**Background**

Small electronics makers solder through-hole boards by hand, a few dozen at a time. Dealers in hobby 3D printers and bench tools want a benchtop gantry soldering robot for these customers: a machine that moves an iron over a board and feeds solder to each joint. We are a small machine workshop and expect to build 150 a year. We have no moulds or press dies, and two people assemble with hand tools.

**Goals**

- Reach every point of a 200 x 200 mm work area.
- Hold boards 1.6 mm thick, up to 160 x 100 mm, solder side up, with parts up to 20 mm tall hanging below. The user sets up a new board size without making a fixture.
- Put the tip within 0.5 mm of a pad's centre on boards of 2.54 mm pitch.
- Finish one ordinary joint every 5 seconds, using solder wire of 0.6 to 1.0 mm.
- Travel at 180 mm/s over the table and 5 mm/s up and down.
- Carry 0.5 kg on the table, and 0.1 kg on the head besides the iron.
- Lift the tip at least 100 mm above the board for loading and tip changes.

**Constraints**

- Bench space, with everything at the ends of its travel: 550 mm wide, 700 mm deep, 600 mm high.
- Mass up to 10 kg, so that one person can carry it.
- Indoor bench use from an earthed 120 V outlet.
- It holds, unaltered, the 80 W pencil iron that the dealers sell: 234 mm long from its tip, with a 17 mm neck from 90 to 113 mm above the tip.
- It takes 50 g solder reels, 55 mm across, 22 mm wide, with a 19 mm bore.
- Drive parts, guide parts and other wearing parts must be types that hobby-printer dealers already stock.

---

## What the work asks of the axes

Soldering needs little force, so the loads are the moving masses and mistakes. I estimate 1.4 kg for the loaded table, 0.4 kg for the loaded head and 1.7 kg for beam and head together. Stopping from 180 mm/s within 10 mm takes 0.18²/(2 x 0.01) = 1.6 m/s². The worst mistake is driving the iron down into the work.

## Which part moves

| Choice | Taken | Alternative, and why it loses |
|---|---|---|
| Front to back | The table moves, 1.4 kg | A moving portal carries beam, head, Z motor and screw, over 2 kg before its uprights, and wants a guide on each side. It saves depth that the bench has. |
| Lifting | One screw at the left | Two screws must stay in step. One is enough at these loads, as shown below. |
| Solder feeder | On the beam | On the head, its 0.28 kg motor raises the moving 0.4 kg to about 0.7 kg. |

The uprights leave 250 mm between them, and the 235 mm table passes with 7.5 mm each side. X and Y both travel 235 mm. A top bar ties the uprights together, so that they don't stand as two free 400 mm posts.

## Slotted profile as frame and track

Hobby-printer dealers stock V-slot profile and its 24 mm acetal wheels. The frame is therefore also the guide, with no linear rails to mount on it. Thirteen wheels carry the three axes, and five sit on eccentrics that take out play. Aluminium has a third of steel's density, which helps the carrying limit.

The table runs on one upright 20 x 40 rail. That leaves room beside it for the controller, but the wheels are only 40 mm apart across the rail.

## Motors against loads

| Axis | Needs | Has |
|---|---|---|
| X | 0.4 x 1.6 = 0.6 N, plus drag | 0.28 N m / 6.37 mm = 44 N peak, 22 N rated |
| Y | 1.4 x 1.6 = 2.2 N, plus drag | the same |
| Z | 1.7 kg = 17 N | at least 31 N rated, at most 100 N peak, with a 2 mm lead and 0.2 A |
| Feed | a push through the tube, to be tested | 0.2 N m rated, 20 N in the nip |

All four are NEMA 17 steppers without gearboxes. A 20-tooth pulley moves its belt 40 mm a turn, or 0.2 mm a full step.

The usual 8 mm lead can run back, and without power the beam could sink with a hot iron. The screw is therefore a single-start Tr8 x 2. It holds the beam if the thread's friction is above 0.09, and steel on brass has 0.1 to 0.2. At its full 0.84 A the motor could push with about 400 N, so the controller limits it to 0.2 A, or 0.067 N m. That gives 0.067 / (0.0035 x 0.197) = 97 N at a friction of 0.1, and 63 N at 0.2. The rated force is half of that, 49 or 31 N, and lifts the beam either way.

The X motor (0.22 kg) hangs 46.5 mm left of the lead screw and the feed motor (0.28 kg) 36 mm right, so they nearly balance. With the head at the far right, 4 N x 245 mm is about 1 N m, and I estimate nearly as much again for the beam and its right trolley. The wheels can only push, so the middle wheel works against one outer wheel, 36 mm above or below it. That is about 55 N a wheel, little for two 625 bearings. If the iron is driven into the work there, the drive's 100 N at 250 mm gives 25 N m, or about 700 N a wheel if the right trolley doesn't help; whether the wheels stand that is to be tested.

The Y belt returns through the hollow of the rail. Its upper rear run, pulled straight from the carriage's underside, slopes down to the pulley by at most 7.8 mm. Over the shortest run of 112 mm this adds 7.8²/(2 x 112) = 0.27 mm of length, and at the far end 0.09 mm. The table can thus drift up to about 0.2 mm from its step count.

## Bringing wire to the tip

A toothed wheel and a sprung bearing grip the wire. The spring gives about 11 N on 0.8 mm wire, and the lever multiplies it by 28/15.5 to 20 N. A stop keeps the empty nip 0.3 mm open, so the bearing can't press soft solder flat. The guide's bore is 1.4 mm and the needle's 1.2 mm, so 1.0 mm wire passes.

A PTFE tube leads to a blunt needle set at 45 degrees to the iron. The needle sits in a brass cross dowel on a long M5 bolt. The bolt slides round a curved slot, the threaded dowel screws up and down the bolt, and a wing nut locks it. The user can therefore aim the wire after each tip change.

The iron is clamped by its neck, well above the heat, and leans 15 degrees.

## Holding any board

A toy-brick baseplate gives a ready 8 mm grid. Three fixed blocks form a corner, and three clamp blocks carry sliding fingers. The fingers move nearly 15 mm, more than one pitch, so every board size can be reached.

The ledges hold the board 26.2 mm above the plate, which leaves 24.5 mm over the studs. The needle comes from the front left, over the fixed blocks, which stand only 1 mm above the board. The wing nuts are at the rear and right.

## Levelling without hitting the belt

Four springs and hand wheels level the bed. Each spring closes solid at 8.5 x 1.2 = 10.2 mm, 1.8 mm below its fitted 12 mm. The belt's crimps lie 2.6 mm under the heater foil, so a wheel wound right down still leaves 0.8 mm. The foil heater is fitted under the bed, though soldering doesn't call for it.

## Making 150 a year without moulds

| Pieces | Material | Process, and what it asks |
|---|---|---|
| Frame, rail, beam | 6063-T6 | Sawn profile, drilled and tapped, anodised; square ends |
| Trolley plates, X carriage, brackets, box, lid, console | DC01 steel, 1.5 to 2.5 mm | Laser, bent where needed, powder coated; reliefs at bends |
| Bed, Y carriage | 5052-H32, 3 mm | Laser; flat |
| Covers, Z motor mount, feeder, hand wheels, lead holders | ABS | Printed; layers along the bending |
| Supply cover | ABS V0 | Printed; flame-retardant round mains |
| Blocks, fingers, corner clamps, clips, spool holder, riser | PETG | Printed; thin walls can spring |
| Iron mount, collar cap | ASA | Printed; softens later than PETG |
| Wheel and X idler spacers | 6061-T6 | Turned in one chucking |
| Needle holder, lever sleeve | Brass | Turned |
| Y idler spacers | PA6 | Turned |
| Springs | Spring steel | Coiled, zinc plated |
| Circuit boards | FR4 | Etched and assembled |
| Foot pads, label | Rubber, PET | Laser-cut from sheet |

Motors, wheels, bearings, belts, lead screw, supply, display, iron and needle are bought.

## Power and moving leads

A 24 V, 360 W supply stands behind the right upright and feeds the controller at the front left. The home switches are closed at rest, so a broken lead reads as a struck switch and stops the move. A clamp on the crosspiece keeps the pull of moving leads off their plugs.

The iron keeps its own mains cord. At the far end of X its boot is about 300 mm from the clip on the feeder, so 400 mm of cord hangs between them.

Plugged into the wall, the iron would stay hot when the machine is switched off. Its plug therefore goes into an earthed outlet at the back of the supply cover, behind the machine's switch. The heater takes 220 W, and I estimate 30 W for motors, fan and controller. Supplies of this type don't correct their power factor; at about 0.6, and 85% efficiency, the supply draws 250 / (0.85 x 0.6 x 120) = 4.1 A. The iron draws 80 / 120 = 0.7 A, together 4.8 A. That would load a 5 A fuse to 96%, so the inlet has a slow 6.3 A fuse, loaded to 76%. From boot to plug the cord takes about 1.4 m; whether the dealers' iron has that much is to be measured.

## Assembly and service

1. Bolt the base, rail and uprights together.
2. Fit the controller, then roll on the Y carriage; fit its motor, idler and belt.
3. Fit the bed, the studded plate with its blocks, the supply and the console.
4. Fit the riser, Z switch and Z motor.
5. Build the beam on the bench with its lead screw, and lower it over the uprights until the screw stands in its coupling.
6. Clamp the coupling, then close the portal with the top bar.
7. Fit spool, iron, needle and leads.

Three screws release the iron mount from the carriage. Tips change in place, once the needle is swung aside.

## Check against the brief

| Target | Verdict |
|---|---|
| 200 x 200 mm area | Met: 221 x 229 mm of the plate |
| Boards to 160 x 100 mm, 20 mm below | Met: the longest board and its blocks take at most 16 + 160 + 28 = 204 of the plate's 232 mm, with 24.5 mm below |
| Tip within 0.5 mm | To be tested; belt slope takes up to 0.2 mm |
| Joint in 5 s | To be tested: 2 mm up and down 0.8 s, move 0.3 s, 6 mm of wire 0.24 s, leaving 3.7 s for heating |
| 180 and 5 mm/s | Met on drive force; a full lift takes 33 s |
| 0.5 kg and 0.1 kg | Met on drive force; droop at the table's edge to be tested |
| 100 mm lift | Met: 159 mm |
| 550 x 700 x 600 mm | To be measured with the hood on: about 460 x 600 x 530 mm with moving leads; the mains connector at the right may add 30 mm of width, and the hood round them takes about 520 x 640 x 560 mm |
| 10 kg | To be weighed: about 7.2 kg estimated without the hood, and 2 kg for the hood's sheet, which leaves 0.8 kg for its edges and door |
| Wire 0.6 to 1.0 mm | Met on bores and nip; feeding to be tested |
| New board size without a fixture | Met: blocks and fingers are moved by hand |
| Iron and reel as given | Met: a collar on the 17 mm neck, a 10 mm wide arm in the 19 mm bore |
| Earthed 120 V outlet | Met: one earthed cord feeds the supply, and the iron through the outlet in the supply cover |
| Parts that printer dealers stock | Met for motors, belts, wheels, bearings, lead screw and feed wheel; the needle is a dispensing part, and the 2.5 mm PTFE tube isn't the dealers' usual 4 mm one, so both miss this. Will the dealers stock them, or must a long printer nozzle with a 1.2 mm bore, threaded into the dowel, and a 4 mm tube replace them? |

Weak spots, which all stay open:

- The steppers run open loop, so lost steps go unseen until the next homing. The controller must be set to home before each board and to report a shifted count.
- A hot tip that touches a PETG block melts it. Either the controller must keep the tip out of the blocks' places, or the fingers and block tops must become aluminium.
- There is no guard or fume extraction, and both needs are missed. A clear hood of 1 mm polycarbonate must go round the machine, with a door switch that stops the drives and a hose to a filter fan under the bench. At 520 x 640 x 560 mm it takes 1.6 m² of sheet, or 2 kg; 3 mm sheet would weigh 6 kg, and only 2.8 kg are left.
- Earth continuity across the anodised joints must be tested.

The hood's edges, door and hose port have still to be worked out within the 0.8 kg that is left, and so has the door switch's place on the controller. The model below doesn't have the hood, and I won't release it without one. The needle and its tube, too, must be settled with the buyer before release.

design.py (build123d, millimetres) builds the pieces and their assembly, and ends with product, the parts list, where each made piece names the folder of its shop programs. Its other words: bodies: what moves as one, the first standing still; joins: how the copies of a body hold; joints: a tree, each at 0 in the pose drawn; stops: copies that meet at the end of a range; couples: gears, screws, belts and cables; springs: their two ends; cables: drawn only; order: each copy with the way it comes from, and how far; show: about six seconds of the product at work; bends: pressed aside as the other moves; carries: the load of its use; yearly: how many are made in a year; spec: the ratings, loads, sizes and flows of such a product; drives: what moves each axis; tools: tool points with their payload; unit: two parts of one bought reducer or screw. Part 1 of 4:

FILE: design.py
import math

from build123d import *


# ---- V-slot profiles, 20 series
CELL = 20
SLOT_MOUTH, SLOT_WIDTH, SLOT_LIP, SLOT_DEPTH, SLOT_VEE = 6.25, 11, 1.8, 6.1, 1.5
CORE_BORE, WEB, PROFILE_R = 4.2, 1.5, 1.5
END_TAP = 14
CLEAR = {2.5: 2.7, 3: 3.4, 4: 4.5, 5: 5.5, 8: 8.5}  # clearance holes
SINK = {4: 8.5, 5: 9.5}  # counterbores down to a slot's floor
SPRING_WASHER = (5.1, 8.8, 1.6)  # DIN 7980, under the frame's bolts
CLINCH_D = 4.2  # shank of the self-clinching nuts and standoffs

# ---- frame
FOOT_T, FOOT_SIDE = 2, 38
BASE_Z = FOOT_T + CELL
BASE_TOP = BASE_Z + CELL
BASE_FRONT, BASE_L = -150, 290
PORTAL = 330
POST_X = PORTAL / 2 - CELL
CROSS_L = PORTAL - 4 * CELL
UPRIGHT_L = 400
TOP_Z = BASE_TOP + UPRIGHT_L + CELL / 2
CAP_T = 2.5
RAIL_SUNK = 5
RAIL_Z = BASE_TOP - RAIL_SUNK + CELL
RAIL_FRONT, RAIL_L = -220, 330
CROSS_BOLTS = [(-CELL / 2, -CELL / 2), (CELL / 2, CELL / 2)]  # y, z
PANEL_BOLTS = [(CELL / 2, CELL / 2), (-CELL / 2, -CELL / 2)]  # outward, up

# ---- wheels and trolleys
WHEEL_D, WHEEL_W, WHEEL_OFF = 23.9, 10.2, 20
PRELOAD = 0.03  # set by the eccentrics
B625, B624, F694, F688 = (5, 16, 5), (4, 13, 5), (4, 11, 4), (8, 16, 5)  # bore, outside, width
SHIM_T = 1
WHEEL_HALF = B625[2] + SHIM_T / 2
SPACER_L, SPACER_D = 9, 8
ECCENTRIC, ECCENTRIC_D, ECCENTRIC_AF, ECCENTRIC_HEX, ECCENTRIC_SPIGOT = 0.6, 7.9, 10, 8, 2.3
PLATE_T, PLATE_R, AXLE_WASHER = 2.5, 2, (5.3, 10, 1)
PLATE_IN = WHEEL_HALF + SPACER_L
PLATE_OUT = PLATE_IN + PLATE_T
TROLLEY_X, TROLLEY_Z, LOBE = CELL / 2 + WHEEL_OFF, 36, 14

# ---- motors (NEMA 17), GT2 belts and pulleys
NEMA, NEMA_PITCH, NEMA_PILOT, NEMA_CHAMFER = 42.3, 31, 22, 4.5
NEMA_FRONT, NEMA_REAR, NEMA_TAP, SHAFT_D, SHAFT_L = 8, 9, 4.5, 5, 20
NEMA_HOLES = [(x * NEMA_PITCH / 2, y * NEMA_PITCH / 2) for x in (-1, 1) for y in (-1, 1)]
AXIS_MOTOR_L, FEED_MOTOR_L = 34, 40
BELT_PITCH, BELT_W, BELT_BACK, BELT_LAND, BELT_TOOTH = 2, 6, 0.38, 0.25, 1
PULLEY_TEETH, PULLEY_D, PULLEY_HUB, PULLEY_FACE = 20, 16, 6.5, 7
PULLEY_R = PULLEY_TEETH * BELT_PITCH / (2 * math.pi)
CRIMP, BELT_SLOT = (4, 8, 9), 2.5

# ---- Z axis and beam
BEAM_Z, BEAM_LEFT, BEAM_L = 253, -162, 345
BEAM_Y = -PLATE_OUT - CELL / 2
BEAM_SCREWS_LEFT, BEAM_SCREWS_RIGHT = (-150, -130), (94, 170)
SCREW_Y, SCREW_D, SCREW_L, SCREW_LEAD = 32, 8, 365, 2  # Tr8 x 2, one start, so that friction holds the beam
NUT_FLANGE, NUT_FLANGE_T, NUT_BOSS, NUT_L, NUT_CIRCLE = 22, 3.5, 10.2, 15, 16
NUT_HOLES = [(s * NUT_CIRCLE / 2 * math.sqrt(0.5), -s * NUT_CIRCLE / 2 * math.sqrt(0.5)) for s in (-1, 1)]
Z_MOTOR_TOP = BASE_TOP + AXIS_MOTOR_L
Z_MOUNT_T, Z_MOUNT_H = 11, 12
COUPLING_D, COUPLING_L, COUPLING_LIFT, COUPLING_SLIT, COUPLING_SCREW, COUPLING_SEAT, COUPLING_SINK = 20, 25, 9, 1, 6.7, 3, 6
RISER_H, RISER_W, RISER_T = 86, 20, 4
Z_SWITCH_Y, Z_SWITCH_TOP, Z_BRACKET_SCREWS = -22.5, 179, (150, 170)

# ---- X axis
X_MOTOR_X, X_IDLER_X, X_IDLER_SCREWS, X_IDLER_H = -191.5, 193, (162, 175), 22
COVER_W, COVER_L, COVER_WALL, COVER_SEAT, LABEL_T = 42, 38, 2, 33.5, 0.3
HEAD_X, HEAD_HALF, HEAD_TOP = -132, 32, 31
HEAD_WHEELS = [(-20, WHEEL_OFF), (20, WHEEL_OFF), (0, -WHEEL_OFF)]
HEAD_TAB_Z, HEAD_TAB_FROM, HEAD_TAB_END, HEAD_HOOK = -14.5, 15, 7, 23
HEAD_SCREWS, HEAD_SUNK_SCREW = [(9, 7.5), (23, 7.5)], (-19, -1.5)
X_HOME, X_TRAVEL = -3, 235
HEAD_EAR = X_IDLER_SCREWS[0] - 3.5 - (HEAD_X + X_HOME + X_TRAVEL)  # meets the idler's screw head
X_SWITCH_Y, X_STUD_L = -45, 25

# ---- iron, its mount and the wire guide; heights along the iron count from its tip
MOUNT_T, EYE_X, EYE_Z, EYE_D = 9.6, 11, 24.5, 10
MOUNT_FRONT = -PLATE_OUT - MOUNT_T
IRON_TIP, IRON_LEAN, IRON_FACE = (5, -38, -109), 15, 235
IRON_NECK, IRON_GRIP, IRON_END, IRON_L = 17, 18, 202, 234
COLLAR_LOW, COLLAR_TOP, COLLAR_GAP, COLLAR_R, SADDLE_R = 90, 113, 0.3, 26, 23
COLLAR_EAR, COLLAR_REAR_SCREW, COLLAR_WEB = (14.3, 108.5), (-14, 102), 17
GUIDE_FLANGE = 11.8  # of the guide bolt's head and its nut, as ISO 7380-2 and DIN 6923 have it
TIP_D, TIP_BORE, TIP_NOSE, TIP_SHOULDER, TIP_L = 6.5, 4, 5, 18, 43  # 900M pattern
NEEDLE_AIM, NEEDLE_SIDE, NEEDLE_OUT, NEEDLE_OFF, NEEDLE_D = 1.5, 226, 16.5, 8, 1.65  # 16 gauge, at 45 degrees
GUIDE_R = math.hypot(NEEDLE_OUT, NEEDLE_OFF)
HOLDER_D, HOLDER_FAR, HOLDER_NEAR = 9, 13, 10
CORD_D, TUBE_D, WIRE_D = 4.5, 2.5, 0.8
LUER_MOUTH, LUER_TIP, LUER_L, LUER_TAPER = 4.27, 3.95, 7.5, 0.06  # ISO 80369-7
BARB_L, BARB_BORE, STEM_D = 4.5, 1.2, 4  # barbs for a tube of 1.6 bore; the push-in fitting takes a stem of 4
P_CLIP_D, P_CLIP_W, P_CLIP_T, P_CLIP_SCREW = 4, 10, 1.2, 10  # it pinches the iron's cord

# ---- wire feeder; heights count from the bracket's top
FEED_X, FEED_Y, FEED_Z = -109, 41, 302  # a socket passes under the motor to the inner wheel's nut
FEED_BASE, FEED_WIRE_Z, NIP = 3.6, 6.5, 0.3  # the nip, when empty
FEED_MODULE, FEED_TEETH, FEED_FACE, FEED_WHEEL_L = 0.4, 26, 6, 11
FEED_R = FEED_MODULE * (FEED_TEETH + 2) / 2
FEED_IDLER, FEED_WIRE_Y = (0, -FEED_R - NIP - B624[1] / 2), -5.85
LEVER_PIVOT, LEVER_LOW, LEVER_TOP, LEVER_SWING = NEMA_HOLES[0], 4, 15.6, 6
LEVER_LEFT, LEVER_RIGHT, SLEEVE_BORE, SLEEVE_D, SLEEVE_L = -19, -11.5, 3.1, 4.5, 13.6
FEED_SPRING = dict(wire=0.8, outer=7, active_coils=6, free_length=22, fitted_length=19)  # about 20 N on the wire
FEED_SPRING_AT, CORD_POST = (LEVER_RIGHT - 1.5, 12.5, 10.5), (16, 27, 7)
GUIDE_NOSE, GUIDE_SEAT, GUIDE_FUNNEL, GUIDE_BORE = 6, 14.5, (4, 5), 1.4  # its two ends, from the nip; the funnel's mouth and length
SPOOL_X, SPOOL_Y, SPOOL_D, SPOOL_W, SPOOL_BORE = -159, 45, 55, 22, 19
ARM_W, ARM_H, ARM_TOP = 10, 7, 2
CLIP_WALL, CLIP_KEY, CLIP_RAMP, CLIP_RELIEF = 3, 0.7, 15, 0.8  # of the spool holder
SPOOL_Z = TOP_Z + ARM_TOP - math.sqrt((SPOOL_BORE / 2) ** 2 - (ARM_W / 2) ** 2)

# ---- Y axis and bed
BED_Y, BED_SIDE, BED_T, BED_SCREWS = -64, 235, 3, 170
BED_CORNERS = [(x * BED_SCREWS / 2, y * BED_SCREWS / 2) for x in (-1, 1) for y in (-1, 1)]
Y_WHEEL_Z, Y_WHEEL_Y, Y_TRAVEL = RAIL_Z + CELL / 2, 35, 235
Y_HOOKS = (-45, -20)  # the rear one stays 110 or more from the pulley, so that the belt's slope hardly changes
Y_PLATE_Z = Y_WHEEL_Z + PLATE_IN
BED_SPRING = dict(wire=1.2, outer=8, active_coils=5.5, free_length=16, fitted_length=12)  # wound right down, it closes before the heater meets the belt's crimps
BED_Z = Y_PLATE_Z + BED_T + BED_SPRING["fitted_length"]
HAND_WHEEL_D, HAND_WHEEL_H, RELIEF_T = 60, 11, 4
RELIEF_PIN, RELIEF_PIN_D = (8, -8), 5  # keeps the strain relief from turning
BED_LEAD_D, BRAID_D, TIE_W, TIE_T, TIE_BITE = 6, 9, 2.5, 1, 0.3
BED_EARTH = (-80, 111.5)
BRACKET_T, FORK = 2, CELL / 2 + 0.15  # the brackets slide on to the rail, and their screws close them
Y_IDLER, Y_IDLER_FRONT, Y_IDLER_BACK, Y_IDLER_SCREWS = (-237, 70), -250, -222, (-211, -197)
Y_IDLER_R = F688[1] / 2 + BELT_TOOTH
Y_BELT_Z = Y_IDLER[1] + Y_IDLER_R
Y_MOTOR = (149, Y_IDLER[1] - Y_IDLER_R + PULLEY_R)  # raised, so that the return run is level in the rail's hollow and the upper run clears the slot's floor
Y_MOTOR_SCREWS, Y_SWITCH_Z = (76, 96), 58.5  # the wheel's crown meets the tip of the switch's lever
Y_FRONT = Y_IDLER_BACK + math.sqrt((WHEEL_D / 2) ** 2 - (WHEEL_OFF - FORK - BRACKET_T) ** 2) + Y_WHEEL_Y - BED_Y
Y_SWITCH_FACE = BED_Y + Y_FRONT + Y_TRAVEL + Y_WHEEL_Y + WHEEL_D / 2

# ---- studded plate and board blocks, on the 8 mm grid of toy bricks
STUD_PITCH, STUD_D, STUD_H, STUDS, STUD_PLATE_T = 8, 4.8, 1.7, 29, 1.5
DECK_Z = BED_Z + BED_T + STUD_PLATE_T
BRICK_WALL, BRICK_SKIRT, BRICK_ROOF = 1.2, 7, 4  # hollow like a toy brick, so that its walls spring
RIB_W, RIB_GRIP, RIB_LEAD = 1.2, 0.05, 0.6  # twelve ribs bear on the studs: about 20 N puts a block on or takes it off
BLOCK_L, BLOCK_W, BLOCK_H, CLAMP_BLOCK_H, LEDGE = 31.8, 15.8, 28.8, 24, 2
FIXED_BLOCKS = [(-84, -108, 0), (-36, -108, 0), (-108, -76, -90)]  # x, y from the bed's middle, turn
CLAMP_BLOCKS = [(-76, -36, 180), (-36, -36, 180), (-4, -76, 90)]
PCB_T, SAMPLE = 1.6, (84, 54)
LIP, LIP_H = 0.6, 1  # reaches over the board's edge, and wedges it down on the ledge
SAMPLE_Z = BLOCK_H - LIP_H - PCB_T
SAMPLE_AT = tuple(FIXED_BLOCKS[0][1] + BLOCK_W / 2 - LIP + side / 2 for side in SAMPLE)
SAMPLE_HOLES = [(x, 0) for x in (-33, 0, 33)]
FINGER_L, FINGER_W, FINGER_H = 24, 10, BLOCK_H - CLAMP_BLOCK_H
CORNER_X, CORNER_W, CORNER_SCREW, CLIP_X = 108, 14, 5.5, 63
STACK = BED_T + STUD_PLATE_T + STUD_H  # what the clamps and clips grip

# ---- electrics
SHEET_T = 1.5
BOX_W, BOX_L, BOX_H, BOX_FLANGE, BOX_SIDE_SCREW = 113, 130, 40, 13, (123, 10)
LID_SCREWS = [(x, y) for x in (8.2, BOX_W - 8.2) for y in (7, 105)]
USB_X, CARD_X = 71, 87
MAIN_BOARD, MAIN_AT, STANDOFF_L = (86, 104), (BOX_W / 2, 52.2), 5
MAIN_HOLES = [(-39, -44), (-7, -44), (-39, 48), (39, 48), (39, -28)]
SOCKETS = {"supply": (-36, 32), "bed": (-36, 2), "x": (-20.5, 46), "feed": (-6, 46), "z": (8.5, 46), "y": (23, 46), "thermistor": (-36, -20),
           "x switch": (37, 36), "z switch": (37, 28), "y switch": (37, 20), "fan": (37, 12), "display": (36, -7)}  # on the main board
LANES = {"plus": (-75, 2.8), "minus": (-71, 2.8), "bed": (-65, 6), "feed": (-58.5, 4), "x": (-53, 4), "x switch": (-48, 3), "z": (-43, 4), "y": (-37.5, 4),
         "y switch": (-32.5, 2.5)}  # x and diameter of the leads that cross the crosspiece
LEAD_CLAMP_SCREWS, LEAD_CLAMP_FOOT, LEAD_SQUEEZE = (-83, -25), 2.5, 0.4
EARTH_X, CONTACT_WASHER, LUG_T, LUG_BARREL = 60, (4.1, 12, 1), 0.75, 3.3
FAN_AT, FAN_SIDE, FAN_T, FAN_PITCH = (67, 33), 40, 10, 32
CONSOLE_X, CONSOLE_W, CONSOLE_KNEE, CONSOLE_SLOPE, CONSOLE_L, CONSOLE_T = 175, 100, 45, 25, 117.5, 2
WINDOW, WINDOW_Y, KNOB_AT, KNOB_D, KNOB_H = (80, 53), 79, (33, 33), 25, 11
LCD, LCD_BEZEL_H, LCD_DROP, LCD_SPACER = (93, 70), 7.6, 8, (2.7, 5, 3)  # 12864 module
LCD_BEZEL, LCD_BEZEL_T, LCD_TAB = (WINDOW[0] - 2, WINDOW[1] - 2), 0.6, 3
LCD_TABS = [(x, side * (LCD_BEZEL[1] - LCD_BEZEL_T) / 2) for x in (-26, 0, 26) for side in (-1, 1)]
LCD_HOLES = [(x * 88 / 2, y * 65 / 2) for x in (-1, 1) for y in (-1, 1)]
LCD_PINS = [(2.54 * k - 38.5, 32.5) for k in range(20)]
DISPLAY_BOARD, DISPLAY_DROP = (-47.5, 47.5, -53.5, 36), LCD_DROP + PCB_T + LCD_SPACER[2]  # about the window's middle
ENCODER_AT = (KNOB_AT[0], KNOB_AT[1] - WINDOW_Y)
DISPLAY_SOCKET = (-20, 17)
RIBBON = ("BEEP", "ENC_PUSH", "ENC_A", None, "ENC_B", "LCD_SCK", "LCD_CS", "LCD_SID", "GND", "+5V")  # pins 1 to 10
RIBBON_PITCH = 1.27
SWITCH_BOARD, SWITCH_HOLES, SWITCH_FACE = (-12, 12, -7, 11), [(-8.5, -2), (8.5, -2)], 11.5
SWITCH_OFF, SWITCH_STROKE = 3.5, 2  # the switch stands off its board's middle, under the piece that strikes it
SUPPLY, SUPPLY_AT, SUPPLY_SCREWS = (50, 115, 215), (127, 10, 84), (120, 270)
SUPPLY_SCREW_X, SUPPLY_COVER_SCREWS = POST_X - CELL / 2, (8, 42)
TERMINALS = ("plus",) * 3 + ("minus",) * 3 + ("earth", "neutral", "live")  # the nine-way strip of S-360 and NES-350 supplies, front to rear
INLET_AT, INLET_CUT, INLET_SCREW, INLET_WALL = (62, -15), (47.5, 27.5), 20, 5  # IEC C14 with switch and fuse
IRON_OUTLET_AT, IRON_OUTLET_CUT, IRON_OUTLET_FLANGE = (25, -20), (34, 27), 3  # NEMA 5-15R in the cover's rear wall, for the iron's plug
INSERT_L = 4

SUB = Mode.SUBTRACT
LOW = (Align.CENTER, Align.CENTER, Align.MIN)
PX, NX, PY, NY, PZ, NZ = (1, 0, 0), (-1, 0, 0), (0, 1, 0), (0, -1, 0), (0, 0, 1), (0, 0, -1)


# ======================================================================== features
def at(origin, z=PZ, x=None):
    """A place whose z axis points along z."""
    return Location(Plane(origin, x_dir=x or (PY if abs(Vector(z).normalized().X) > 0.9 else PX), z_dir=z))


def front(y):
    """The plane at y with x to the right and z up; extrusions run toward the viewer."""
    return Plane.XZ.offset(-y)


def block(x0, x1, y0, y1, z0, z1, mode=Mode.ADD):
    with Locations(((x0 + x1) / 2, (y0 + y1) / 2, (z0 + z1) / 2)):
        Box(abs(x1 - x0), abs(y1 - y0), abs(z1 - z0), mode=mode)


def rod(d, start, way, length, mode=Mode.ADD):
    with Locations(at(start, way)):
        Cylinder(d / 2, length, align=LOW, mode=mode)


def hole(d, start, way, depth):
    rod(d, start, way, depth, SUB)


def funnel(mouth, throat, start, way, depth):
    with Locations(at(start, way)):
        Cone(mouth / 2, throat / 2, depth, align=LOW, mode=SUB)


def outline(corners, plane=Plane.XY):
    """A sketch through corners (u, v), rounded where one is (u, v, radius)."""
    with BuildSketch(plane) as sketch:
        points = [c[:2] for c in corners]
        turn = sum(a[0] * b[1] - a[1] * b[0] for a, b in zip(points, points[1:] + points[:1]))
        Polygon(*points[::1 if turn > 0 else -1], align=None)
        for u, v, radius in (c for c in corners if len(c) == 3):
            fillet(sketch.vertices().sort_by_distance((u, v, 0))[0], radius)
    return sketch.sketch


def rounded(u0, u1, v0, v1, radius, plane=Plane.XY):
    return outline([(u0, v0, radius), (u1, v0, radius), (u1, v1, radius), (u0, v1, radius)], plane)


def turned(corners, mode=Mode.ADD):
    """Revolves corners (radius, z) about z."""
    revolve(outline(corners, Plane.XZ), Axis.Z, mode=mode)


def hexagon(flats, z, height, mode=Mode.ADD):
    r = flats / math.sqrt(3)
    extrude(outline([polar(r, 60 * k) for k in range(6)], Plane.XY.offset(z)), height, mode=mode)


def bend(centre, axis, radial, length, radius, thickness, angle=90):
    """A bend in sheet: it starts on the side 'radial' of its axis and turns right-handed about it."""
    plane = Plane(centre, x_dir=radial, z_dir=Vector(radial).cross(Vector(axis)))
    revolve(outline([(radius, 0), (radius + thickness, 0), (radius + thickness, length), (radius, length)], plane), Axis(centre, axis), angle)


def polar(r, degrees):
    return r * math.cos(math.radians(degrees)), r * math.sin(math.radians(degrees))


def ring(bore, outside, length):
    with BuildPart() as part:
        Cylinder(outside / 2, length, align=LOW)
        hole(bore, (0, 0, 0), PZ, length)
    return part.part


def cores(count):
    return [(k - (count - 1) / 2) * CELL for k in range(count)]


def v_slot(across, high, plane=Plane.XY):
    """The section of a profile that is so many cells across and high."""
    mouth, wide, floor = SLOT_MOUTH / 2, SLOT_WIDTH / 2, CELL / 2 - SLOT_DEPTH - WEB / math.sqrt(2)
    half = [(mouth + SLOT_VEE, 0), (mouth, SLOT_VEE), (mouth, SLOT_LIP), (wide, SLOT_LIP), (wide, SLOT_DEPTH - wide + floor), (floor, SLOT_DEPTH)]
    slot = [(v, u) for u, v in [(-u, v) for u, v in half[::-1]] + half]
    neck, core = CELL / 2 - wide - SLOT_LIP, SLOT_DEPTH
    with BuildSketch(plane) as sketch:
        RectangleRounded(across * CELL, high * CELL, PROFILE_R)
        for turn, depth, count in ((0, across, high), (90, high, across), (180, across, high), (270, high, across)):
            with Locations(*[Rot(Z=turn) * Pos(-depth * CELL / 2, v) for v in cores(count)]):
                Polygon(*slot[::-1], align=None, mode=SUB)
        with Locations(*[(u, v) for u in cores(across) for v in cores(high)]):
            Circle(CORE_BORE / 2, mode=SUB)
        for turn, depth, count in ((0, across, high), (90, high, across)):
            if count == 2:  # the hollow between two cores
                reach = depth * CELL / 2
                side = [(reach - SLOT_LIP, neck), (reach - CELL / 2 + floor + core - neck, neck), (reach - CELL / 2 + floor, core)]
                side += [(-u, v) for u, v in side[::-1]]
                Polygon(*side, *[(u, -v) for u, v in side[::-1]], align=None, rotation=turn, mode=SUB)
    return sketch.sketch


def through_profile(size, start, way, depth):
    """A clearance hole through a profile, with the head sunk to the slot's floor."""
    hole(CLEAR[size], start, way, depth)
    hole(SINK[size], start, way, SLOT_DEPTH)


# ======================================================================== frame
def base_side(out):
    with BuildPart() as part:
        extrude(v_slot(2, 2, front(BASE_FRONT + BASE_L)), BASE_L)
        for x in cores(2):
            through_profile(5, (x, 0, -CELL), PZ, 2 * CELL)
        for y, z in CROSS_BOLTS:
            through_profile(5, (out * CELL, y, z), (-out, 0, 0), 2 * CELL)
        for x, z in PANEL_BOLTS:
            hole(5, (out * x, BASE_FRONT, z), PY, END_TAP)
    return part.part


def make_left_base():
    return base_side(-1)


def make_right_base():
    return base_side(1)


def make_crosspiece():
    with BuildPart() as part:
        extrude(v_slot(2, 2, Plane.YZ), CROSS_L / 2, both=True)
        block(-CELL / 2 - 0.1, CELL / 2 + 0.1, -CELL, CELL, CELL - RAIL_SUNK, CELL, SUB)  # seat of the Y rail
        for y in cores(2):
            through_profile(5, (0, y, -CELL), PZ, 2 * CELL)
        for side in (-1, 1):
            for y, z in CROSS_BOLTS:
                hole(5, (side * CROSS_L / 2, y, z), (-side, 0, 0), END_TAP)
    return part.part


def make_y_rail():
    with BuildPart() as part:
        extrude(v_slot(1, 2, front(RAIL_FRONT + RAIL_L)), RAIL_L)
    return part.part


def upright():
    with BuildPart() as part:
        extrude(v_slot(2, 1), UPRIGHT_L)
        for x in cores(2):
            hole(5, (x, 0, 0), PZ, END_TAP)
            hole(5, (x, 0, UPRIGHT_L), NZ, END_TAP)
    return part.part


def make_left_upright():
    with BuildPart() as part:
        add(upright())
        for x in cores(2):  # for the Z motor mount
            hole(4, (x, CELL / 2, AXIS_MOTOR_L + Z_MOUNT_H / 2), NY, CELL)
    return part.part


def make_right_upright():
    with BuildPart() as part:
        add(upright())
        for z in SUPPLY_SCREWS:
            through_profile(4, (SUPPLY_SCREW_X - POST_X, -CELL / 2, z - BASE_TOP), PY, CELL)
    return part.part


TOP_BOLTS = [side * POST_X + x for side in (-1, 1) for x in cores(2)]


def make_top_bar():
    with BuildPart() as part:
        extrude(v_slot(1, 1, Plane.YZ), PORTAL / 2, both=True)
        for x in TOP_BOLTS:
            through_profile(5, (x, 0, CELL / 2), NZ, CELL)
    return part.part


BEAM_POCKETS, BEAM_POCKET = (TROLLEY_X - POST_X, POST_X - TROLLEY_X), (10.5, 3.5)  # room for the inner wheels' bolt heads


def make_x_beam():
    with BuildPart() as part:
        extrude(v_slot(1, 1, Plane.YZ.offset(BEAM_LEFT)), BEAM_L)
        for x in BEAM_SCREWS_LEFT + BEAM_SCREWS_RIGHT:
            hole(4, (x, CELL / 2, 0), NY, CELL)
        for x in BEAM_POCKETS:
            hole(CLEAR[4], (x, CELL / 2, 0), NY, CELL)
            hole(BEAM_POCKET[0], (x, CELL / 2, 0), NY, BEAM_POCKET[1])
    return part.part


def make_foot_pad():
    with BuildPart() as part:
        extrude(rounded(-FOOT_SIDE / 2, FOOT_SIDE / 2, -FOOT_SIDE / 2, FOOT_SIDE / 2, 2), FOOT_T)
    return part.part


# ======================================================================== wheels
def wheel_rim(z):
    """The tyre's radius on its flank, which lies in the slot's vee."""
    return WHEEL_OFF - CELL / 2 + SLOT_MOUTH / 2 + SLOT_VEE - abs(z) + PRELOAD


WHEEL_SHIM = (5.05, 10, SHIM_T)
WHEEL_CROWN, WHEEL_SEAT, WHEEL_RIB = wheel_rim(0) - WHEEL_D / 2, B625[1], WHEEL_SHIM[1] + 0.4  # the rib centres the shim


def make_v_wheel():
    half = [(WHEEL_RIB / 2, SHIM_T / 2), (WHEEL_SEAT / 2, SHIM_T / 2), (WHEEL_SEAT / 2, WHEEL_W / 2 - 0.3), (WHEEL_SEAT / 2 + 0.3, WHEEL_W / 2),
            (wheel_rim(WHEEL_W / 2), WHEEL_W / 2), (WHEEL_D / 2, WHEEL_CROWN)]
    with BuildPart() as part:
        turned(half + [(r, -z) for r, z in half[::-1]])
    return part.part


AXLE_BORE = 5.1


def make_wheel_spacer():
    r, bore = SPACER_D / 2, AXLE_BORE / 2
    with BuildPart() as part:
        turned([(bore, 0), (r - 0.3, 0), (r, 0.3), (r, SPACER_L - 0.3), (r - 0.3, SPACER_L), (bore, SPACER_L)])
    return part.part


def make_eccentric():
    """Its spigot turns in the plate and so moves the bolt toward the rail."""
    with BuildPart() as part:
        hexagon(ECCENTRIC_AF, 0, ECCENTRIC_HEX)
        r = ECCENTRIC_D / 2
        turned([(0, -ECCENTRIC_SPIGOT), (r - 0.3, -ECCENTRIC_SPIGOT), (r, 0.3 - ECCENTRIC_SPIGOT), (r, SPACER_L), (0, SPACER_L)])
        hole(AXLE_BORE, (-ECCENTRIC, 0, SPACER_L), NZ, 2 * SPACER_L)
    return part.part


def axle_hole(centre, way, depth, eccentric=None):
    """A wheel bolt's hole in a plate; an eccentric's lies off the bolt, along the rail."""
    if eccentric:
        hole(ECCENTRIC_D + 0.1, Vector(centre) + Vector(eccentric) * ECCENTRIC, way, depth)
    else:
        hole(AXLE_BORE, centre, way, depth)


# ======================================================================== Z axis: plates about the upright's middle, at the beam's height
def trolley_holes(out, y, eccentric=None):
    for z in (-TROLLEY_Z, TROLLEY_Z):
        axle_hole((out * TROLLEY_X, y, z), NY, PLATE_T)
    if eccentric:
        axle_hole((-out * TROLLEY_X, y, 0), NY, PLATE_T, eccentric)
    else:  # the bolt follows the eccentric in the other plate
        extrude(rounded(-out * TROLLEY_X - 3.1, -out * TROLLEY_X + 3.1, -2.7, 2.7, 2.5, front(y)), PLATE_T, mode=SUB)


def make_left_trolley_plate():
    motor, edge, top = X_MOTOR_X + POST_X, X_MOTOR_X + POST_X - NEMA / 2, TROLLEY_Z + 14
    with BuildPart() as part:
        extrude(outline([(edge, -19, 6), (edge, 19, 6), (-TROLLEY_X - 2, top, 10), (13, 11, 10), (42, 11, 8), (42, -11, 8), (20, -11, 10), (-5, -top - 1, 10), (-TROLLEY_X - 7, -top - 1, 10)], front(-PLATE_IN)), PLATE_T)
        trolley_holes(-1, -PLATE_IN, PZ)
        hole(NEMA_PILOT + 0.3, (motor, -PLATE_IN, 0), NY, PLATE_T)
        for x, z in NEMA_HOLES:
            hole(CLEAR[3], (motor + x, -PLATE_IN, z), NY, PLATE_T)
        for x in BEAM_SCREWS_LEFT:
            hole(CLEAR[4], (x + POST_X, -PLATE_IN, 0), NY, PLATE_T)
    return part.part


def make_right_trolley_plate():
    edge, top, tail = TROLLEY_X + LOBE - 1, TROLLEY_Z + 20, BEAM_SCREWS_RIGHT[0] - POST_X - 9
    with BuildPart() as part:
        half = [(tail, 10, 8), (-11, 10, 10), (edge, top, 12), (edge, 12, 8), (edge - 6, 10)]
        extrude(outline(half + [(edge - 6, -10), (edge, -12, 8), (edge, -top - 2, 13), (-36, -10, 10), (tail, -10, 8)], front(-PLATE_IN)), PLATE_T)
        trolley_holes(1, -PLATE_IN, PZ)
        for x in BEAM_SCREWS_RIGHT:
            hole(CLEAR[4], (x - POST_X, -PLATE_IN, 0), NY, PLATE_T)
    return part.part


def make_feeder_bracket():
    """The left trolley's rear plate; its shelf carries the lead nut and the feeder."""
    top, motor = FEED_Z - BEAM_Z, FEED_X + POST_X
    knee, start, left, right = top - PLATE_T - PLATE_R, PLATE_OUT + PLATE_R, -13, motor + NEMA / 2
    clear, edge = X_MOTOR_X + POST_X + NEMA / 2 + 1.5, -TROLLEY_X - LOBE
    with BuildPart() as part:
        extrude(outline([(edge, 23, 3), (edge, TROLLEY_Z + 10, 12), (left - 3, TROLLEY_Z + 10, 4), (left - 3, knee - 4, 1), (left, knee - 4, 1), (left, knee), (right, knee), (right, 22, 8),
                         (TROLLEY_X + 10, -10, 8), (-TROLLEY_X + 8, -TROLLEY_Z - 10, 8), (edge, -TROLLEY_Z - 10, 10), (edge, -23, 3), (clear, -23, 2), (clear, 23, 2)], front(PLATE_OUT)), PLATE_T)
        bend((right, start, knee), NX, NY, right - left, PLATE_R, PLATE_T)
        rear, step = FEED_Y + NEMA / 2, motor - NEMA / 2
        extrude(outline([(left, start), (right, start), (right, rear, 4), (step, rear, 4), (step, SPOOL_Y - 1, 2), (left, SPOOL_Y - 1, 6)], Plane.XY.offset(top)), -PLATE_T)
        trolley_holes(-1, PLATE_OUT)
        for x in BEAM_SCREWS_LEFT:  # a key reaches the beam's screws
            hole(6, (x + POST_X, PLATE_OUT, 0), NY, PLATE_T)
        with BuildSketch(Plane.XY.offset(top)):  # the lead nut finds its place before its screws are tightened
            with Locations((0, SCREW_Y)):
                Circle(NUT_BOSS / 2 + 0.3)
                SlotCenterToCenter(NUT_CIRCLE, CLEAR[3], -45)
        extrude(amount=-PLATE_T, mode=SUB)
        hole(NEMA_PILOT + 0.3, (motor, FEED_Y, top), NZ, PLATE_T)
        for x, y in NEMA_HOLES:
            hole(CLEAR[3], (motor + x, FEED_Y + y, top), NZ, PLATE_T)
    return part.part


def make_z_motor_mount():
    back = CELL / 2 - SCREW_Y
    with BuildPart() as part:
        extrude(rounded(-21, 21, back, back + Z_MOUNT_T, 2), Z_MOUNT_H)
        hole(NEMA_PILOT + 0.6, (0, 0, 0), PZ, 2.4)
        for side in (-1, 1):
            hole(CLEAR[3], (side * NEMA_PITCH / 2, -NEMA_PITCH / 2, 0), PZ, Z_MOUNT_H)
            hole(CLEAR[4], (side * CELL / 2, back, Z_MOUNT_H / 2), PY, Z_MOUNT_T)
    return part.part


COUPLING_SCREWS = (COUPLING_L / 4, 3 * COUPLING_L / 4)


def make_coupling():
    r, mid = COUPLING_D / 2, COUPLING_L / 2
    with BuildPart() as part:
        turned([(SHAFT_D / 2, 0), (r - 0.5, 0), (r, 0.5), (r, COUPLING_L - 0.5), (r - 0.5, COUPLING_L), (SCREW_D / 2, COUPLING_L), (SCREW_D / 2, mid), (SHAFT_D / 2, mid)])
        block(0, r, -COUPLING_SLIT / 2, COUPLING_SLIT / 2, 0, COUPLING_L, SUB)
        block(0, r, -r, r, mid - COUPLING_SLIT / 2, mid + COUPLING_SLIT / 2, SUB)  # each half closes by itself
        for z in COUPLING_SCREWS:
            hole(COUPLING_SINK, (COUPLING_SCREW, -COUPLING_SEAT, z), NY, r)
            hole(CLEAR[3], (COUPLING_SCREW, 0, z), NY, r)
            hole(3, (COUPLING_SCREW, 0, z), PY, r)
    return part.part


def make_z_riser():
    """Slides down two slots of the upright, hides the switch lead and sets the switch's height."""
    side, face, key = -CELL, -CELL / 2, SLOT_MOUTH / 2 - 0.15
    with BuildPart() as part:
        extrude(rounded(side - 3, side - 3 + RISER_W, face - RISER_T, face, 1), RISER_H)
        extrude(outline([(side - 2, face - 1), (side, face - 1), (side, -key), (side + 3.5, -key, 0.5), (side + 3.5, key, 0.5), (side, key), (side, 6), (side - 2, 6, 1)], Plane.XY.offset(22)), 36)
        block(-CELL / 2 - key, -CELL / 2 + key, face, face + 2.6, 12, RISER_H - 12)  # key in the front slot
        block(-CELL / 2 - 3, -CELL / 2 + 3, face - RISER_T, face, 0, 3, SUB)
    return part.part


def make_z_switch_bracket():
    """About the upright's outer face, at the height of the switch's face."""
    low = BASE_TOP + RISER_H - Z_SWITCH_TOP
    with BuildPart() as part:
        extrude(outline([(10, low, 2), (10, -1, 3), (Z_SWITCH_Y - 14, -1, 3), (Z_SWITCH_Y - 14, -20, 3), (-12, -20, 2), (-12, low, 1)], Plane.YZ), -PLATE_T)
        for z in Z_BRACKET_SCREWS:
            hole(CLEAR[4], (0, 0, z - Z_SWITCH_TOP), NX, PLATE_T)
        for u, v in SWITCH_HOLES:
            hole(CLINCH_D, (0, Z_SWITCH_Y + u, v - SWITCH_FACE), NX, PLATE_T)
    return part.part


# ======================================================================== X axis
X_SWITCH_X = HEAD_X - HEAD_HALF + X_HOME - SWITCH_FACE
X_IDLER_R = F694[1] / 2 + BELT_TOOTH
X_IDLER_Z = X_IDLER_R - PULLEY_R  # the lower run is level
X_SPACER = (4.2, 6, CELL / 2 - F694[2] - SHIM_T / 2)  # bore, outside, length


def make_x_motor_cover():
    """About the motor's axis, on the plate's face."""
    r, inner = COVER_W / 2, COVER_W / 2 - COVER_WALL
    board = X_SWITCH_Y + PLATE_OUT - PCB_T
    with BuildPart() as part:
        extrude(rounded(-r, r, -r, r, 5, front(0)), COVER_L)
        extrude(rounded(-inner, inner, -inner, inner, 3, front(0)), COVER_L - COVER_WALL, mode=SUB)
        for x, z in NEMA_HOLES:
            extrude(rounded(*sorted((x * 0.81, x * 1.26)), *sorted((z * 0.81, z * 1.26)), 2, front(0)), COVER_L)
            block(x * 0.7, x * 1.25, -COVER_L, 2 - COVER_SEAT, z * 0.7, z * 1.25)
        block(inner - 1, r, 0, board - 1.5, -12.5, 12.5, SUB)  # belt and switch
        block(-r, 1 - inner, 0, -18, -12, -7, SUB)  # switch lead
        for u, v in SWITCH_HOLES:
            rod(5.5, (X_SWITCH_X - X_MOTOR_X + v, board, u), NY, COVER_L + board - 1)
            hole(1.8, (X_SWITCH_X - X_MOTOR_X + v, board, u), NY, 6.5)
        for x, z in NEMA_HOLES:
            hole(CLEAR[3], (x, 0, z), NY, COVER_L)
            hole(6.2, (x, -COVER_SEAT, z), NY, COVER_L)
    return part.part


def make_cover_label():
    with BuildPart() as part:
        extrude(rounded(-20.5, 20.5, -20.5, 20.5, 4.5), LABEL_T)
    return part.part


def make_x_idler_bracket():
    """About the idler, on the beam's face."""
    left = X_IDLER_SCREWS[0] - X_IDLER_X - 6
    with BuildPart() as part:
        extrude(rounded(left, X_IDLER_H / 2, -X_IDLER_H / 2, X_IDLER_H / 2, X_IDLER_H / 2 - 0.5, front(0)), PLATE_T)
        hole(4, (0, 0, X_IDLER_Z), NY, PLATE_T)  # takes a flush stud
        for x in X_IDLER_SCREWS:
            hole(CLEAR[4], (x - X_IDLER_X, 0, 0), NY, PLATE_T)
    return part.part


def make_x_idler_spacer():
    return ring(*X_SPACER)


def make_x_carriage():
    """About the beam's middle."""
    knee, start, lobe = HEAD_TAB_Z + PLATE_T + PLATE_R, PLATE_R - PLATE_IN, 12
    with BuildPart() as part:
        half = [(lobe, -WHEEL_OFF - lobe, lobe - 0.5), (lobe, knee + 3, 1), (HEAD_TAB_FROM, knee + 3, 1), (HEAD_TAB_FROM, knee), (HEAD_HALF, knee)]
        ear = [(HEAD_HALF, -6, 3), (HEAD_EAR, -6, 2), (HEAD_EAR, 6, 2), (HEAD_HALF, 6, 3)]
        extrude(outline(half + ear + [(HEAD_HALF, HEAD_TOP, 10), (-HEAD_HALF, HEAD_TOP, 10)] + [(-c[0], *c[1:]) for c in half[::-1]], front(-PLATE_IN)), PLATE_T)
        for side in (-1, 1):  # the belt's ends hook into two tabs
            x0, x1 = sorted((side * HEAD_TAB_FROM, side * HEAD_HALF))
            bend((x0, start, knee), PX, NY, x1 - x0, PLATE_R, PLATE_T)
            extrude(outline([(x0, start), (x1, start), (x1, HEAD_TAB_END, 2), (x0, HEAD_TAB_END, 2)], Plane.XY.offset(HEAD_TAB_Z)), PLATE_T)
            with BuildSketch(Plane.XY.offset(HEAD_TAB_Z)):  # the belt goes in edgeways, and is caught once it turns
                with Locations((side * HEAD_HOOK, 0)):
                    Rectangle(BELT_SLOT, BELT_W + 0.4)
                with Locations((side * (HEAD_HOOK + HEAD_TAB_FROM) / 2, 0)):
                    Rectangle(HEAD_HOOK - HEAD_TAB_FROM, BELT_SLOT)
            extrude(amount=PLATE_T, mode=SUB)
        for x, z in HEAD_WHEELS:
            axle_hole((x, -PLATE_IN, z), NY, PLATE_T, PX if z < 0 else None)
        for x, z in [*HEAD_SCREWS, HEAD_SUNK_SCREW]:
            hole(CLINCH_D, (x, -PLATE_IN, z), NY, PLATE_T)
    return part.part


# ======================================================================== iron mount and wire guide
IRON_IN_HEAD = Pos(IRON_TIP) * Rot(Y=IRON_LEAN)
EAR_R = COLLAR_TOP - COLLAR_EAR[1]
COLLAR_SIDE = [(12, COLLAR_LOW), (COLLAR_EAR[0] + EAR_R, COLLAR_EAR[1] - 3, 4), (COLLAR_EAR[0] + EAR_R, COLLAR_TOP, EAR_R)]


def make_iron_mount():
    """About the beam's middle, like the carriage that it is screwed to."""
    with BuildPart() as part:
        extrude(outline([(-HEAD_HALF, -4, 1), (-16, -21, 1), (6, -21), (34, -25, 2), (53, -9, 2), (53, 12, 1), (HEAD_HALF, 12), (HEAD_HALF, 34, 12), (-HEAD_HALF, 34, 10)], front(-PLATE_OUT)), MOUNT_T)
        chamfer(part.faces().sort_by(Axis.Y)[0].outer_wire().edges(), 0.6)
        saddle = Plane(IRON_IN_HEAD * Location(front(COLLAR_GAP)))
        extrude(outline([(-SADDLE_R, COLLAR_LOW), *COLLAR_SIDE, (-SADDLE_R, COLLAR_TOP)], saddle), IRON_TIP[1] + PLATE_OUT + COLLAR_GAP)
        with Locations(IRON_IN_HEAD):
            hole(IRON_NECK, (0, 0, COLLAR_LOW - 1), PZ, COLLAR_TOP - COLLAR_LOW + 2)
            hole(4, (COLLAR_EAR[0], 0, COLLAR_EAR[1]), PY, 7)
            u, s = COLLAR_REAR_SCREW
            hole(CLEAR[3], (u, 0, s), PY, 30)
            hole(6.5, (u, 3.7, s), PY, 30)
        for x, z in HEAD_WHEELS:  # room for the wheels' lock nuts
            hole(11, (x, -PLATE_OUT, z), NY, 8)
        for x, z in [*HEAD_SCREWS, HEAD_SUNK_SCREW]:
            hole(CLEAR[3], (x, -PLATE_OUT, z), NY, MOUNT_T)
            hole(CLINCH_D + 0.5, (x, -PLATE_OUT, z), NY, STANDOFF_L - PLATE_T + 0.4)  # the carriage's standoffs place it
        hole(7, (HEAD_SUNK_SCREW[0], MOUNT_FRONT, HEAD_SUNK_SCREW[1]), PY, 4)
        with BuildSketch(front(MOUNT_FRONT)):
            SlotArc(Edge.make_three_point_arc((-3.5, EYE_Z - 4.5), (0, EYE_Z - 5.8), (3.5, EYE_Z - 4.5)), 1)
        extrude(amount=-0.6, mode=SUB)
    return part.part


def make_collar_cap():
    """About the iron. The guide bolt can be set anywhere in its curved slot; its flange nut runs in the wider part below."""
    way = Edge.make_three_point_arc(polar(GUIDE_R, 214), polar(GUIDE_R, 240), polar(GUIDE_R, 268))
    with BuildPart() as part:
        with BuildSketch(Plane.XY.offset(COLLAR_LOW)) as plan:
            Circle(COLLAR_R)
            Polygon((0, 0), (-2 * COLLAR_R, 0), (-2 * COLLAR_R, -2 * COLLAR_R), polar(2 * COLLAR_R, 270), align=None, mode=Mode.INTERSECT)
            with Locations(polar(GUIDE_R, 270)):
                Circle(COLLAR_R - GUIDE_R - 0.02)
            Circle(12)
            fillet(plan.vertices().sort_by_distance((3, -12, 0))[0], 2)
            with Locations((0, COLLAR_R - COLLAR_GAP)):
                Rectangle(3 * COLLAR_R, 2 * COLLAR_R, mode=SUB)
        extrude(amount=COLLAR_TOP - COLLAR_LOW)
        extrude(outline([(0, COLLAR_LOW), *COLLAR_SIDE, (0, COLLAR_TOP)], front(-COLLAR_GAP)), 3.2)
        hole(IRON_NECK, (0, 0, COLLAR_LOW), PZ, COLLAR_TOP)
        for width, top in ((5.4, COLLAR_TOP), (GUIDE_FLANGE + 0.4, COLLAR_TOP - COLLAR_WEB)):
            with BuildSketch(Plane.XY.offset(COLLAR_LOW)):
                SlotArc(way, width)
            extrude(amount=top - COLLAR_LOW, mode=SUB)
        hole(CLEAR[3], (COLLAR_EAR[0], 0, COLLAR_EAR[1]), NY, 8)
        hole(6.4, (IRON_IN_HEAD.inverse() * Pos(HEAD_SCREWS[0][0], IRON_TIP[1], HEAD_SCREWS[0][1])).position, NY, COLLAR_R)  # lets the mount's screw pass
        hole(4, (COLLAR_REAR_SCREW[0], 0, COLLAR_REAR_SCREW[1]), NY, 4.8)
    return part.part


HOLDER_SLOT, HOLDER_BORE, HOLDER_THREAD = (1.2, 1.5), 1.7, 6


def make_needle_holder():
    """A cross dowel on the guide bolt, which runs along x."""
    r = HOLDER_D / 2
    with BuildPart() as part:
        turned([(0, -HOLDER_FAR), (r - 0.5, -HOLDER_FAR), (r, 0.5 - HOLDER_FAR), (r, HOLDER_NEAR - 0.5), (r - 0.5, HOLDER_NEAR), (0, HOLDER_NEAR)])
        hole(5, (-r, 0, 0), PX, HOLDER_D)
        hole(HOLDER_BORE, (-r, -r, -NEEDLE_OFF), (1, 1, 0), 2 * HOLDER_D)
        hole(3, (0, 0, -HOLDER_FAR), PZ, HOLDER_THREAD)  # set screw
        hole(2.5, (0, 0, -HOLDER_FAR), PZ, HOLDER_FAR)
        block(-r, r, -HOLDER_SLOT[0] / 2, HOLDER_SLOT[0] / 2, HOLDER_NEAR - HOLDER_SLOT[1], HOLDER_NEAR, SUB)
    return part.part


TIP_OUTSIDE = [(0.6, 0), (TIP_NOSE / 2, 12), (TIP_NOSE / 2, TIP_SHOULDER), (TIP_D / 2, TIP_SHOULDER), (TIP_D / 2, TIP_L)]
TIP_DEPTH = 22


def make_soldering_tip():
    with BuildPart() as part:
        turned([(0, 0), *TIP_OUTSIDE, (TIP_BORE / 2, TIP_L), (TIP_BORE / 2, TIP_L - TIP_DEPTH), (0, TIP_L - TIP_DEPTH - 1.2)])
    return part.part


CLIP_PITCH = 4.8


def make_cord_clip():
    """Snaps on the iron's cord and carries the wire tube beside it."""
    with BuildPart() as part:
        with BuildSketch():
            Circle(CORD_D / 2 + 1.2)
            with Locations((CLIP_PITCH, 0)):
                Circle(TUBE_D / 2 + 1.4)
                Circle(TUBE_D / 2 + 0.1, mode=SUB)
            Circle(CORD_D / 2, mode=SUB)
            with Locations((-CORD_D, 0)):
                Rectangle(2 * CORD_D, CORD_D - 0.7, mode=SUB)
        extrude(amount=4, both=True)
    return part.part

# ======================================================================== wire feeder, about its motor's shaft
def make_feeder_body():
    x, y, z = FEED_SPRING_AT
    post = x + FEED_SPRING["fitted_length"] - 1.5
    flank = [tuple((Pos(LEVER_PIVOT) * Rot(Z=-LEVER_SWING) * Pos(LEVER_RIGHT - LEVER_PIVOT[0], v)).position)[:2] for v in (30, 37)]  # of the open lever
    with BuildPart() as part:
        extrude(rounded(-21, 21, -21, 21, 3), FEED_BASE)
        hole(13, (0, 0, 0), PZ, FEED_BASE)
        block(-5.5, 4.5, -21, 0, 0, FEED_BASE, SUB)  # room for the idler's screw
        extrude(rounded(9, 21, FEED_WIRE_Y - 6, FEED_WIRE_Y + 6, 1), 13)
        extrude(outline([(GUIDE_NOSE, FEED_WIRE_Y - 3), (10, FEED_WIRE_Y - 4), (10, FEED_WIRE_Y + 4), (GUIDE_NOSE, FEED_WIRE_Y + 3)]), FEED_WIRE_Z + 3.1)  # guides the wire from the nip
        extrude(rounded(post, post + 5.5, y - 5.5, y + 5.5, 1), LEVER_TOP)
        hole(FEED_SPRING["outer"] + 0.4, (post, y, z), PX, 1.5)
        block(-21, LEVER_LEFT, -3, 11, 0, 9)  # the lever's stops
        extrude(outline(flank + [(post + 1, v) for _, v in flank[::-1]]), 6.5)
        u, v, w = CORD_POST  # the clip of the iron's cord hangs under it
        block(u - 5, u + 5, 17, v, 0, FEED_BASE)
        rod(10, (u, v, 0), PZ, w)
        hole(5, (u, v, w), NZ, w)
        hole(GUIDE_BORE, (0, FEED_WIRE_Y, FEED_WIRE_Z), PX, 21)  # drilled to size
        funnel(GUIDE_FUNNEL[0], GUIDE_BORE, (GUIDE_NOSE, FEED_WIRE_Y, FEED_WIRE_Z), PX, GUIDE_FUNNEL[1])
        hole(7, (GUIDE_SEAT, FEED_WIRE_Y, FEED_WIRE_Z), PX, 21)
        for u, v in NEMA_HOLES:
            hole(SLEEVE_D + 0.3 if (u, v) == LEVER_PIVOT else CLEAR[3], (u, v, 0), PZ, FEED_BASE)
        with Locations((*NEMA_HOLES[1], FEED_BASE)):
            CounterSinkHole(CLEAR[3] / 2, 3.4, FEED_BASE, 90)
    return part.part


def make_feeder_lever():
    deck = FEED_WIRE_Z + B624[2] / 2
    with BuildPart() as part:
        extrude(outline([(LEVER_LEFT, LEVER_PIVOT[1]), (LEVER_RIGHT, LEVER_PIVOT[1]), (LEVER_RIGHT, 26, 6), (LEVER_RIGHT - 3, 38, 2), (LEVER_LEFT, 38, 2)], Plane.XY.offset(LEVER_LOW)), LEVER_TOP - LEVER_LOW)
        rod(10, (*LEVER_PIVOT, LEVER_LOW), PZ, LEVER_TOP - LEVER_LOW)
        with BuildSketch(Plane.XY.offset(deck + 0.6)):
            SlotArc(Edge.make_line(LEVER_PIVOT, FEED_IDLER), 9.6)
        extrude(amount=LEVER_TOP - deck - 0.6)
        rod(7, (*FEED_IDLER, deck), PZ, 1)
        hole(5, (*FEED_IDLER, deck), PZ, LEVER_TOP)
        hole(SLEEVE_D + 0.1, (*LEVER_PIVOT, 0), PZ, LEVER_TOP)  # drilled to size
        hole(6.5, (*LEVER_PIVOT, SLEEVE_L - 0.4), PZ, LEVER_TOP)
        hole(2.2, (LEVER_LEFT, FEED_WIRE_Y, FEED_WIRE_Z), PX, LEVER_RIGHT - LEVER_LEFT)
        funnel(3.2, 2.2, (LEVER_LEFT, FEED_WIRE_Y, FEED_WIRE_Z), PX, 2)
        hole(FEED_SPRING["outer"] + 0.4, FEED_SPRING_AT, PX, 2)
    return part.part


def make_lever_sleeve():
    return ring(SLEEVE_BORE, SLEEVE_D, SLEEVE_L)


FEED_SET_SCREW, FEED_BORE = (FEED_FACE + FEED_WHEEL_L) / 2, SHAFT_D + 0.02


def make_feed_wheel():
    pitch = FEED_MODULE * FEED_TEETH / 2
    base, root = pitch * math.cos(math.radians(20)), pitch - 1.25 * FEED_MODULE

    def flank(r):  # half an involute tooth's angle at r
        a = math.acos(min(base / r, 1))
        return 90 / FEED_TEETH + math.degrees(math.tan(math.radians(20)) - math.radians(20) - math.tan(a) + a)

    radii = (root, pitch - FEED_MODULE / 2, pitch + FEED_MODULE / 4, FEED_R)
    tooth = [(r, -flank(r)) for r in radii] + [(r, flank(r)) for r in radii[::-1]]
    with BuildPart() as part:
        extrude(outline([polar(r, a + k * 360 / FEED_TEETH) for k in range(FEED_TEETH) for r, a in tooth]), FEED_FACE)
        rod(2 * FEED_R, (0, 0, FEED_FACE), PZ, FEED_WHEEL_L - FEED_FACE)
        hole(FEED_BORE, (0, 0, 0), PZ, FEED_WHEEL_L)
        hole(3, (0, 0, FEED_SET_SCREW), PY, 2 * FEED_R)
    return part.part


def coil(spring):
    return ring(spring["outer"] - 2 * spring["wire"], spring["outer"], spring["fitted_length"])


def make_feeder_spring():
    return coil(FEED_SPRING)


def make_spool_holder():
    """About the top bar's middle: a ramped key clips into the vee of each side slot, and the spool hangs on its arm."""
    r, end, low = CELL / 2, SPOOL_Y + SPOOL_W + 0.5, ARM_TOP - ARM_H
    back, vee, tail = r + CLIP_WALL, SLOT_MOUTH / 2 + SLOT_VEE, -7
    key = [(r, vee), (r - CLIP_KEY, vee - CLIP_KEY), (r, vee - CLIP_KEY - CLIP_KEY / math.tan(math.radians(CLIP_RAMP)))]
    with BuildPart() as part:
        extrude(outline([(-r, r), *[(-y, z) for y, z in key], (-r - 1, -3), (-back, -3, 1), (-back, back, 2), (22, back, 2), (SPOOL_Y - 0.5, ARM_TOP + 5), (SPOOL_Y - 0.5, ARM_TOP), (end, ARM_TOP), (end, ARM_TOP + 4),
                         (end + 3, ARM_TOP + 4, 1), (end + 3, low, 2), (SPOOL_Y - 5, low, 3), (22, -3, 3), (back, -3, 2), (back, tail, 1), (r, tail, 1), *key[::-1], (r, r)], Plane.YZ), ARM_W / 2, both=True)
        extrude(outline([(1.5 - r, r), (3 - r, r + CLIP_RELIEF), (r - 3, r + CLIP_RELIEF), (r - 1.5, r)], Plane.YZ), ARM_W / 2, both=True, mode=SUB)  # the strap springs here, and clears a bolt's head
    return part.part


# ======================================================================== Y axis: brackets about the rail's middle plane
RAIL_SLOT_Z = RAIL_Z - CELL / 2


def make_y_idler_bracket():
    y, z = Y_IDLER
    start, low, high, inner = Y_IDLER_FRONT + 2 * BRACKET_T, RAIL_SLOT_Z - 8, z - 2, FORK - BRACKET_T
    cheek = [(start, low), (Y_IDLER_SCREWS[1] + 7, low, 6), (Y_IDLER_SCREWS[1] + 7, RAIL_SLOT_Z + 7, 6), (Y_IDLER_BACK, RAIL_SLOT_Z + 7, 4), (Y_IDLER_BACK, z + 11, 10), (start, z + 11, 10), (start, high)]
    with BuildPart() as part:
        block(-inner, inner, Y_IDLER_FRONT, Y_IDLER_FRONT + BRACKET_T, low, high)
        for side in (-1, 1):
            bend((side * inner, start, low if side > 0 else high), (0, 0, side), NY, high - low, BRACKET_T, BRACKET_T)
            extrude(outline(cheek, Plane.YZ.offset(side * FORK)), side * BRACKET_T)
        hole(CLEAR[8], (-CELL, y, z), PX, 2 * CELL)
        for v in Y_IDLER_SCREWS:
            hole(CLEAR[4], (-CELL, v, RAIL_SLOT_Z), PX, 2 * CELL)
    return part.part


Y_SPACER, Y_SPACER_NOSE = (8.2, 15, 10.5, FORK - F688[2]), 0.6  # bore, outside, nose, length; the height of the nose and the lead-in


def make_y_idler_spacer():
    bore, outside, nose, length = Y_SPACER
    with BuildPart() as part:
        turned([(bore / 2, 0), (outside / 2 - Y_SPACER_NOSE, 0), (outside / 2, Y_SPACER_NOSE), (outside / 2, length - Y_SPACER_NOSE), (nose / 2, length - Y_SPACER_NOSE), (nose / 2, length), (bore / 2, length)])
    return part.part


def make_y_motor_bracket():
    """The motor stands on its left cheek, the home switch on its right."""
    y, z = Y_MOTOR
    floor, inner = RAIL_Z - CELL - 2 * BRACKET_T, FORK - BRACKET_T
    knee, nose, tail, nuts, step = floor + 2 * BRACKET_T, Y_MOTOR_SCREWS[0] - 8, y + 8, RAIL_SLOT_Z + 7, Y_SWITCH_FACE + 1
    rear, top, low = y + NEMA / 2, z + NEMA / 2, z - NEMA / 2
    ahead = [(tail, knee), (nose, knee), (nose, nuts, 4), (step, nuts, 2)]
    with BuildPart() as part:
        block(-inner, inner, nose, tail, floor, floor + BRACKET_T)
        for side in (-1, 1):
            bend((side * inner, tail if side > 0 else nose, knee), (0, -side, 0), NZ, tail - nose, BRACKET_T, BRACKET_T)
        extrude(outline(ahead + [(step, z + 4, 6), (y - NEMA / 2, top, 10), (rear, top, 4), (rear, low, 4), (tail, low, 2)], Plane.YZ.offset(-FORK)), -BRACKET_T)
        extrude(outline(ahead + [(step, Y_SWITCH_Z + 14, 3), (y - NEMA / 2, Y_SWITCH_Z + 14, 10), (tail, z, 2)], Plane.YZ.offset(FORK)), BRACKET_T)
        hole(NEMA_PILOT + 0.3, (0, y, z), NX, CELL)
        for u, v in NEMA_HOLES:
            hole(CLEAR[3], (0, y + u, z + v), NX, CELL)
        hole(7, (0, y - NEMA_PITCH / 2, z - NEMA_PITCH / 2), PX, CELL)  # a driver reaches the motor's screw
        for v in Y_MOTOR_SCREWS:
            hole(CLEAR[4], (-CELL, v, RAIL_SLOT_Z), PX, 2 * CELL)
        for u, v in SWITCH_HOLES:
            hole(CLINCH_D, (0, Y_SWITCH_FACE + SWITCH_FACE - v, Y_SWITCH_Z + u), PX, CELL)
    return part.part


Y_WHEELS = [(x * WHEEL_OFF, y * Y_WHEEL_Y) for x in (-1, 1) for y in (-1, 1)]
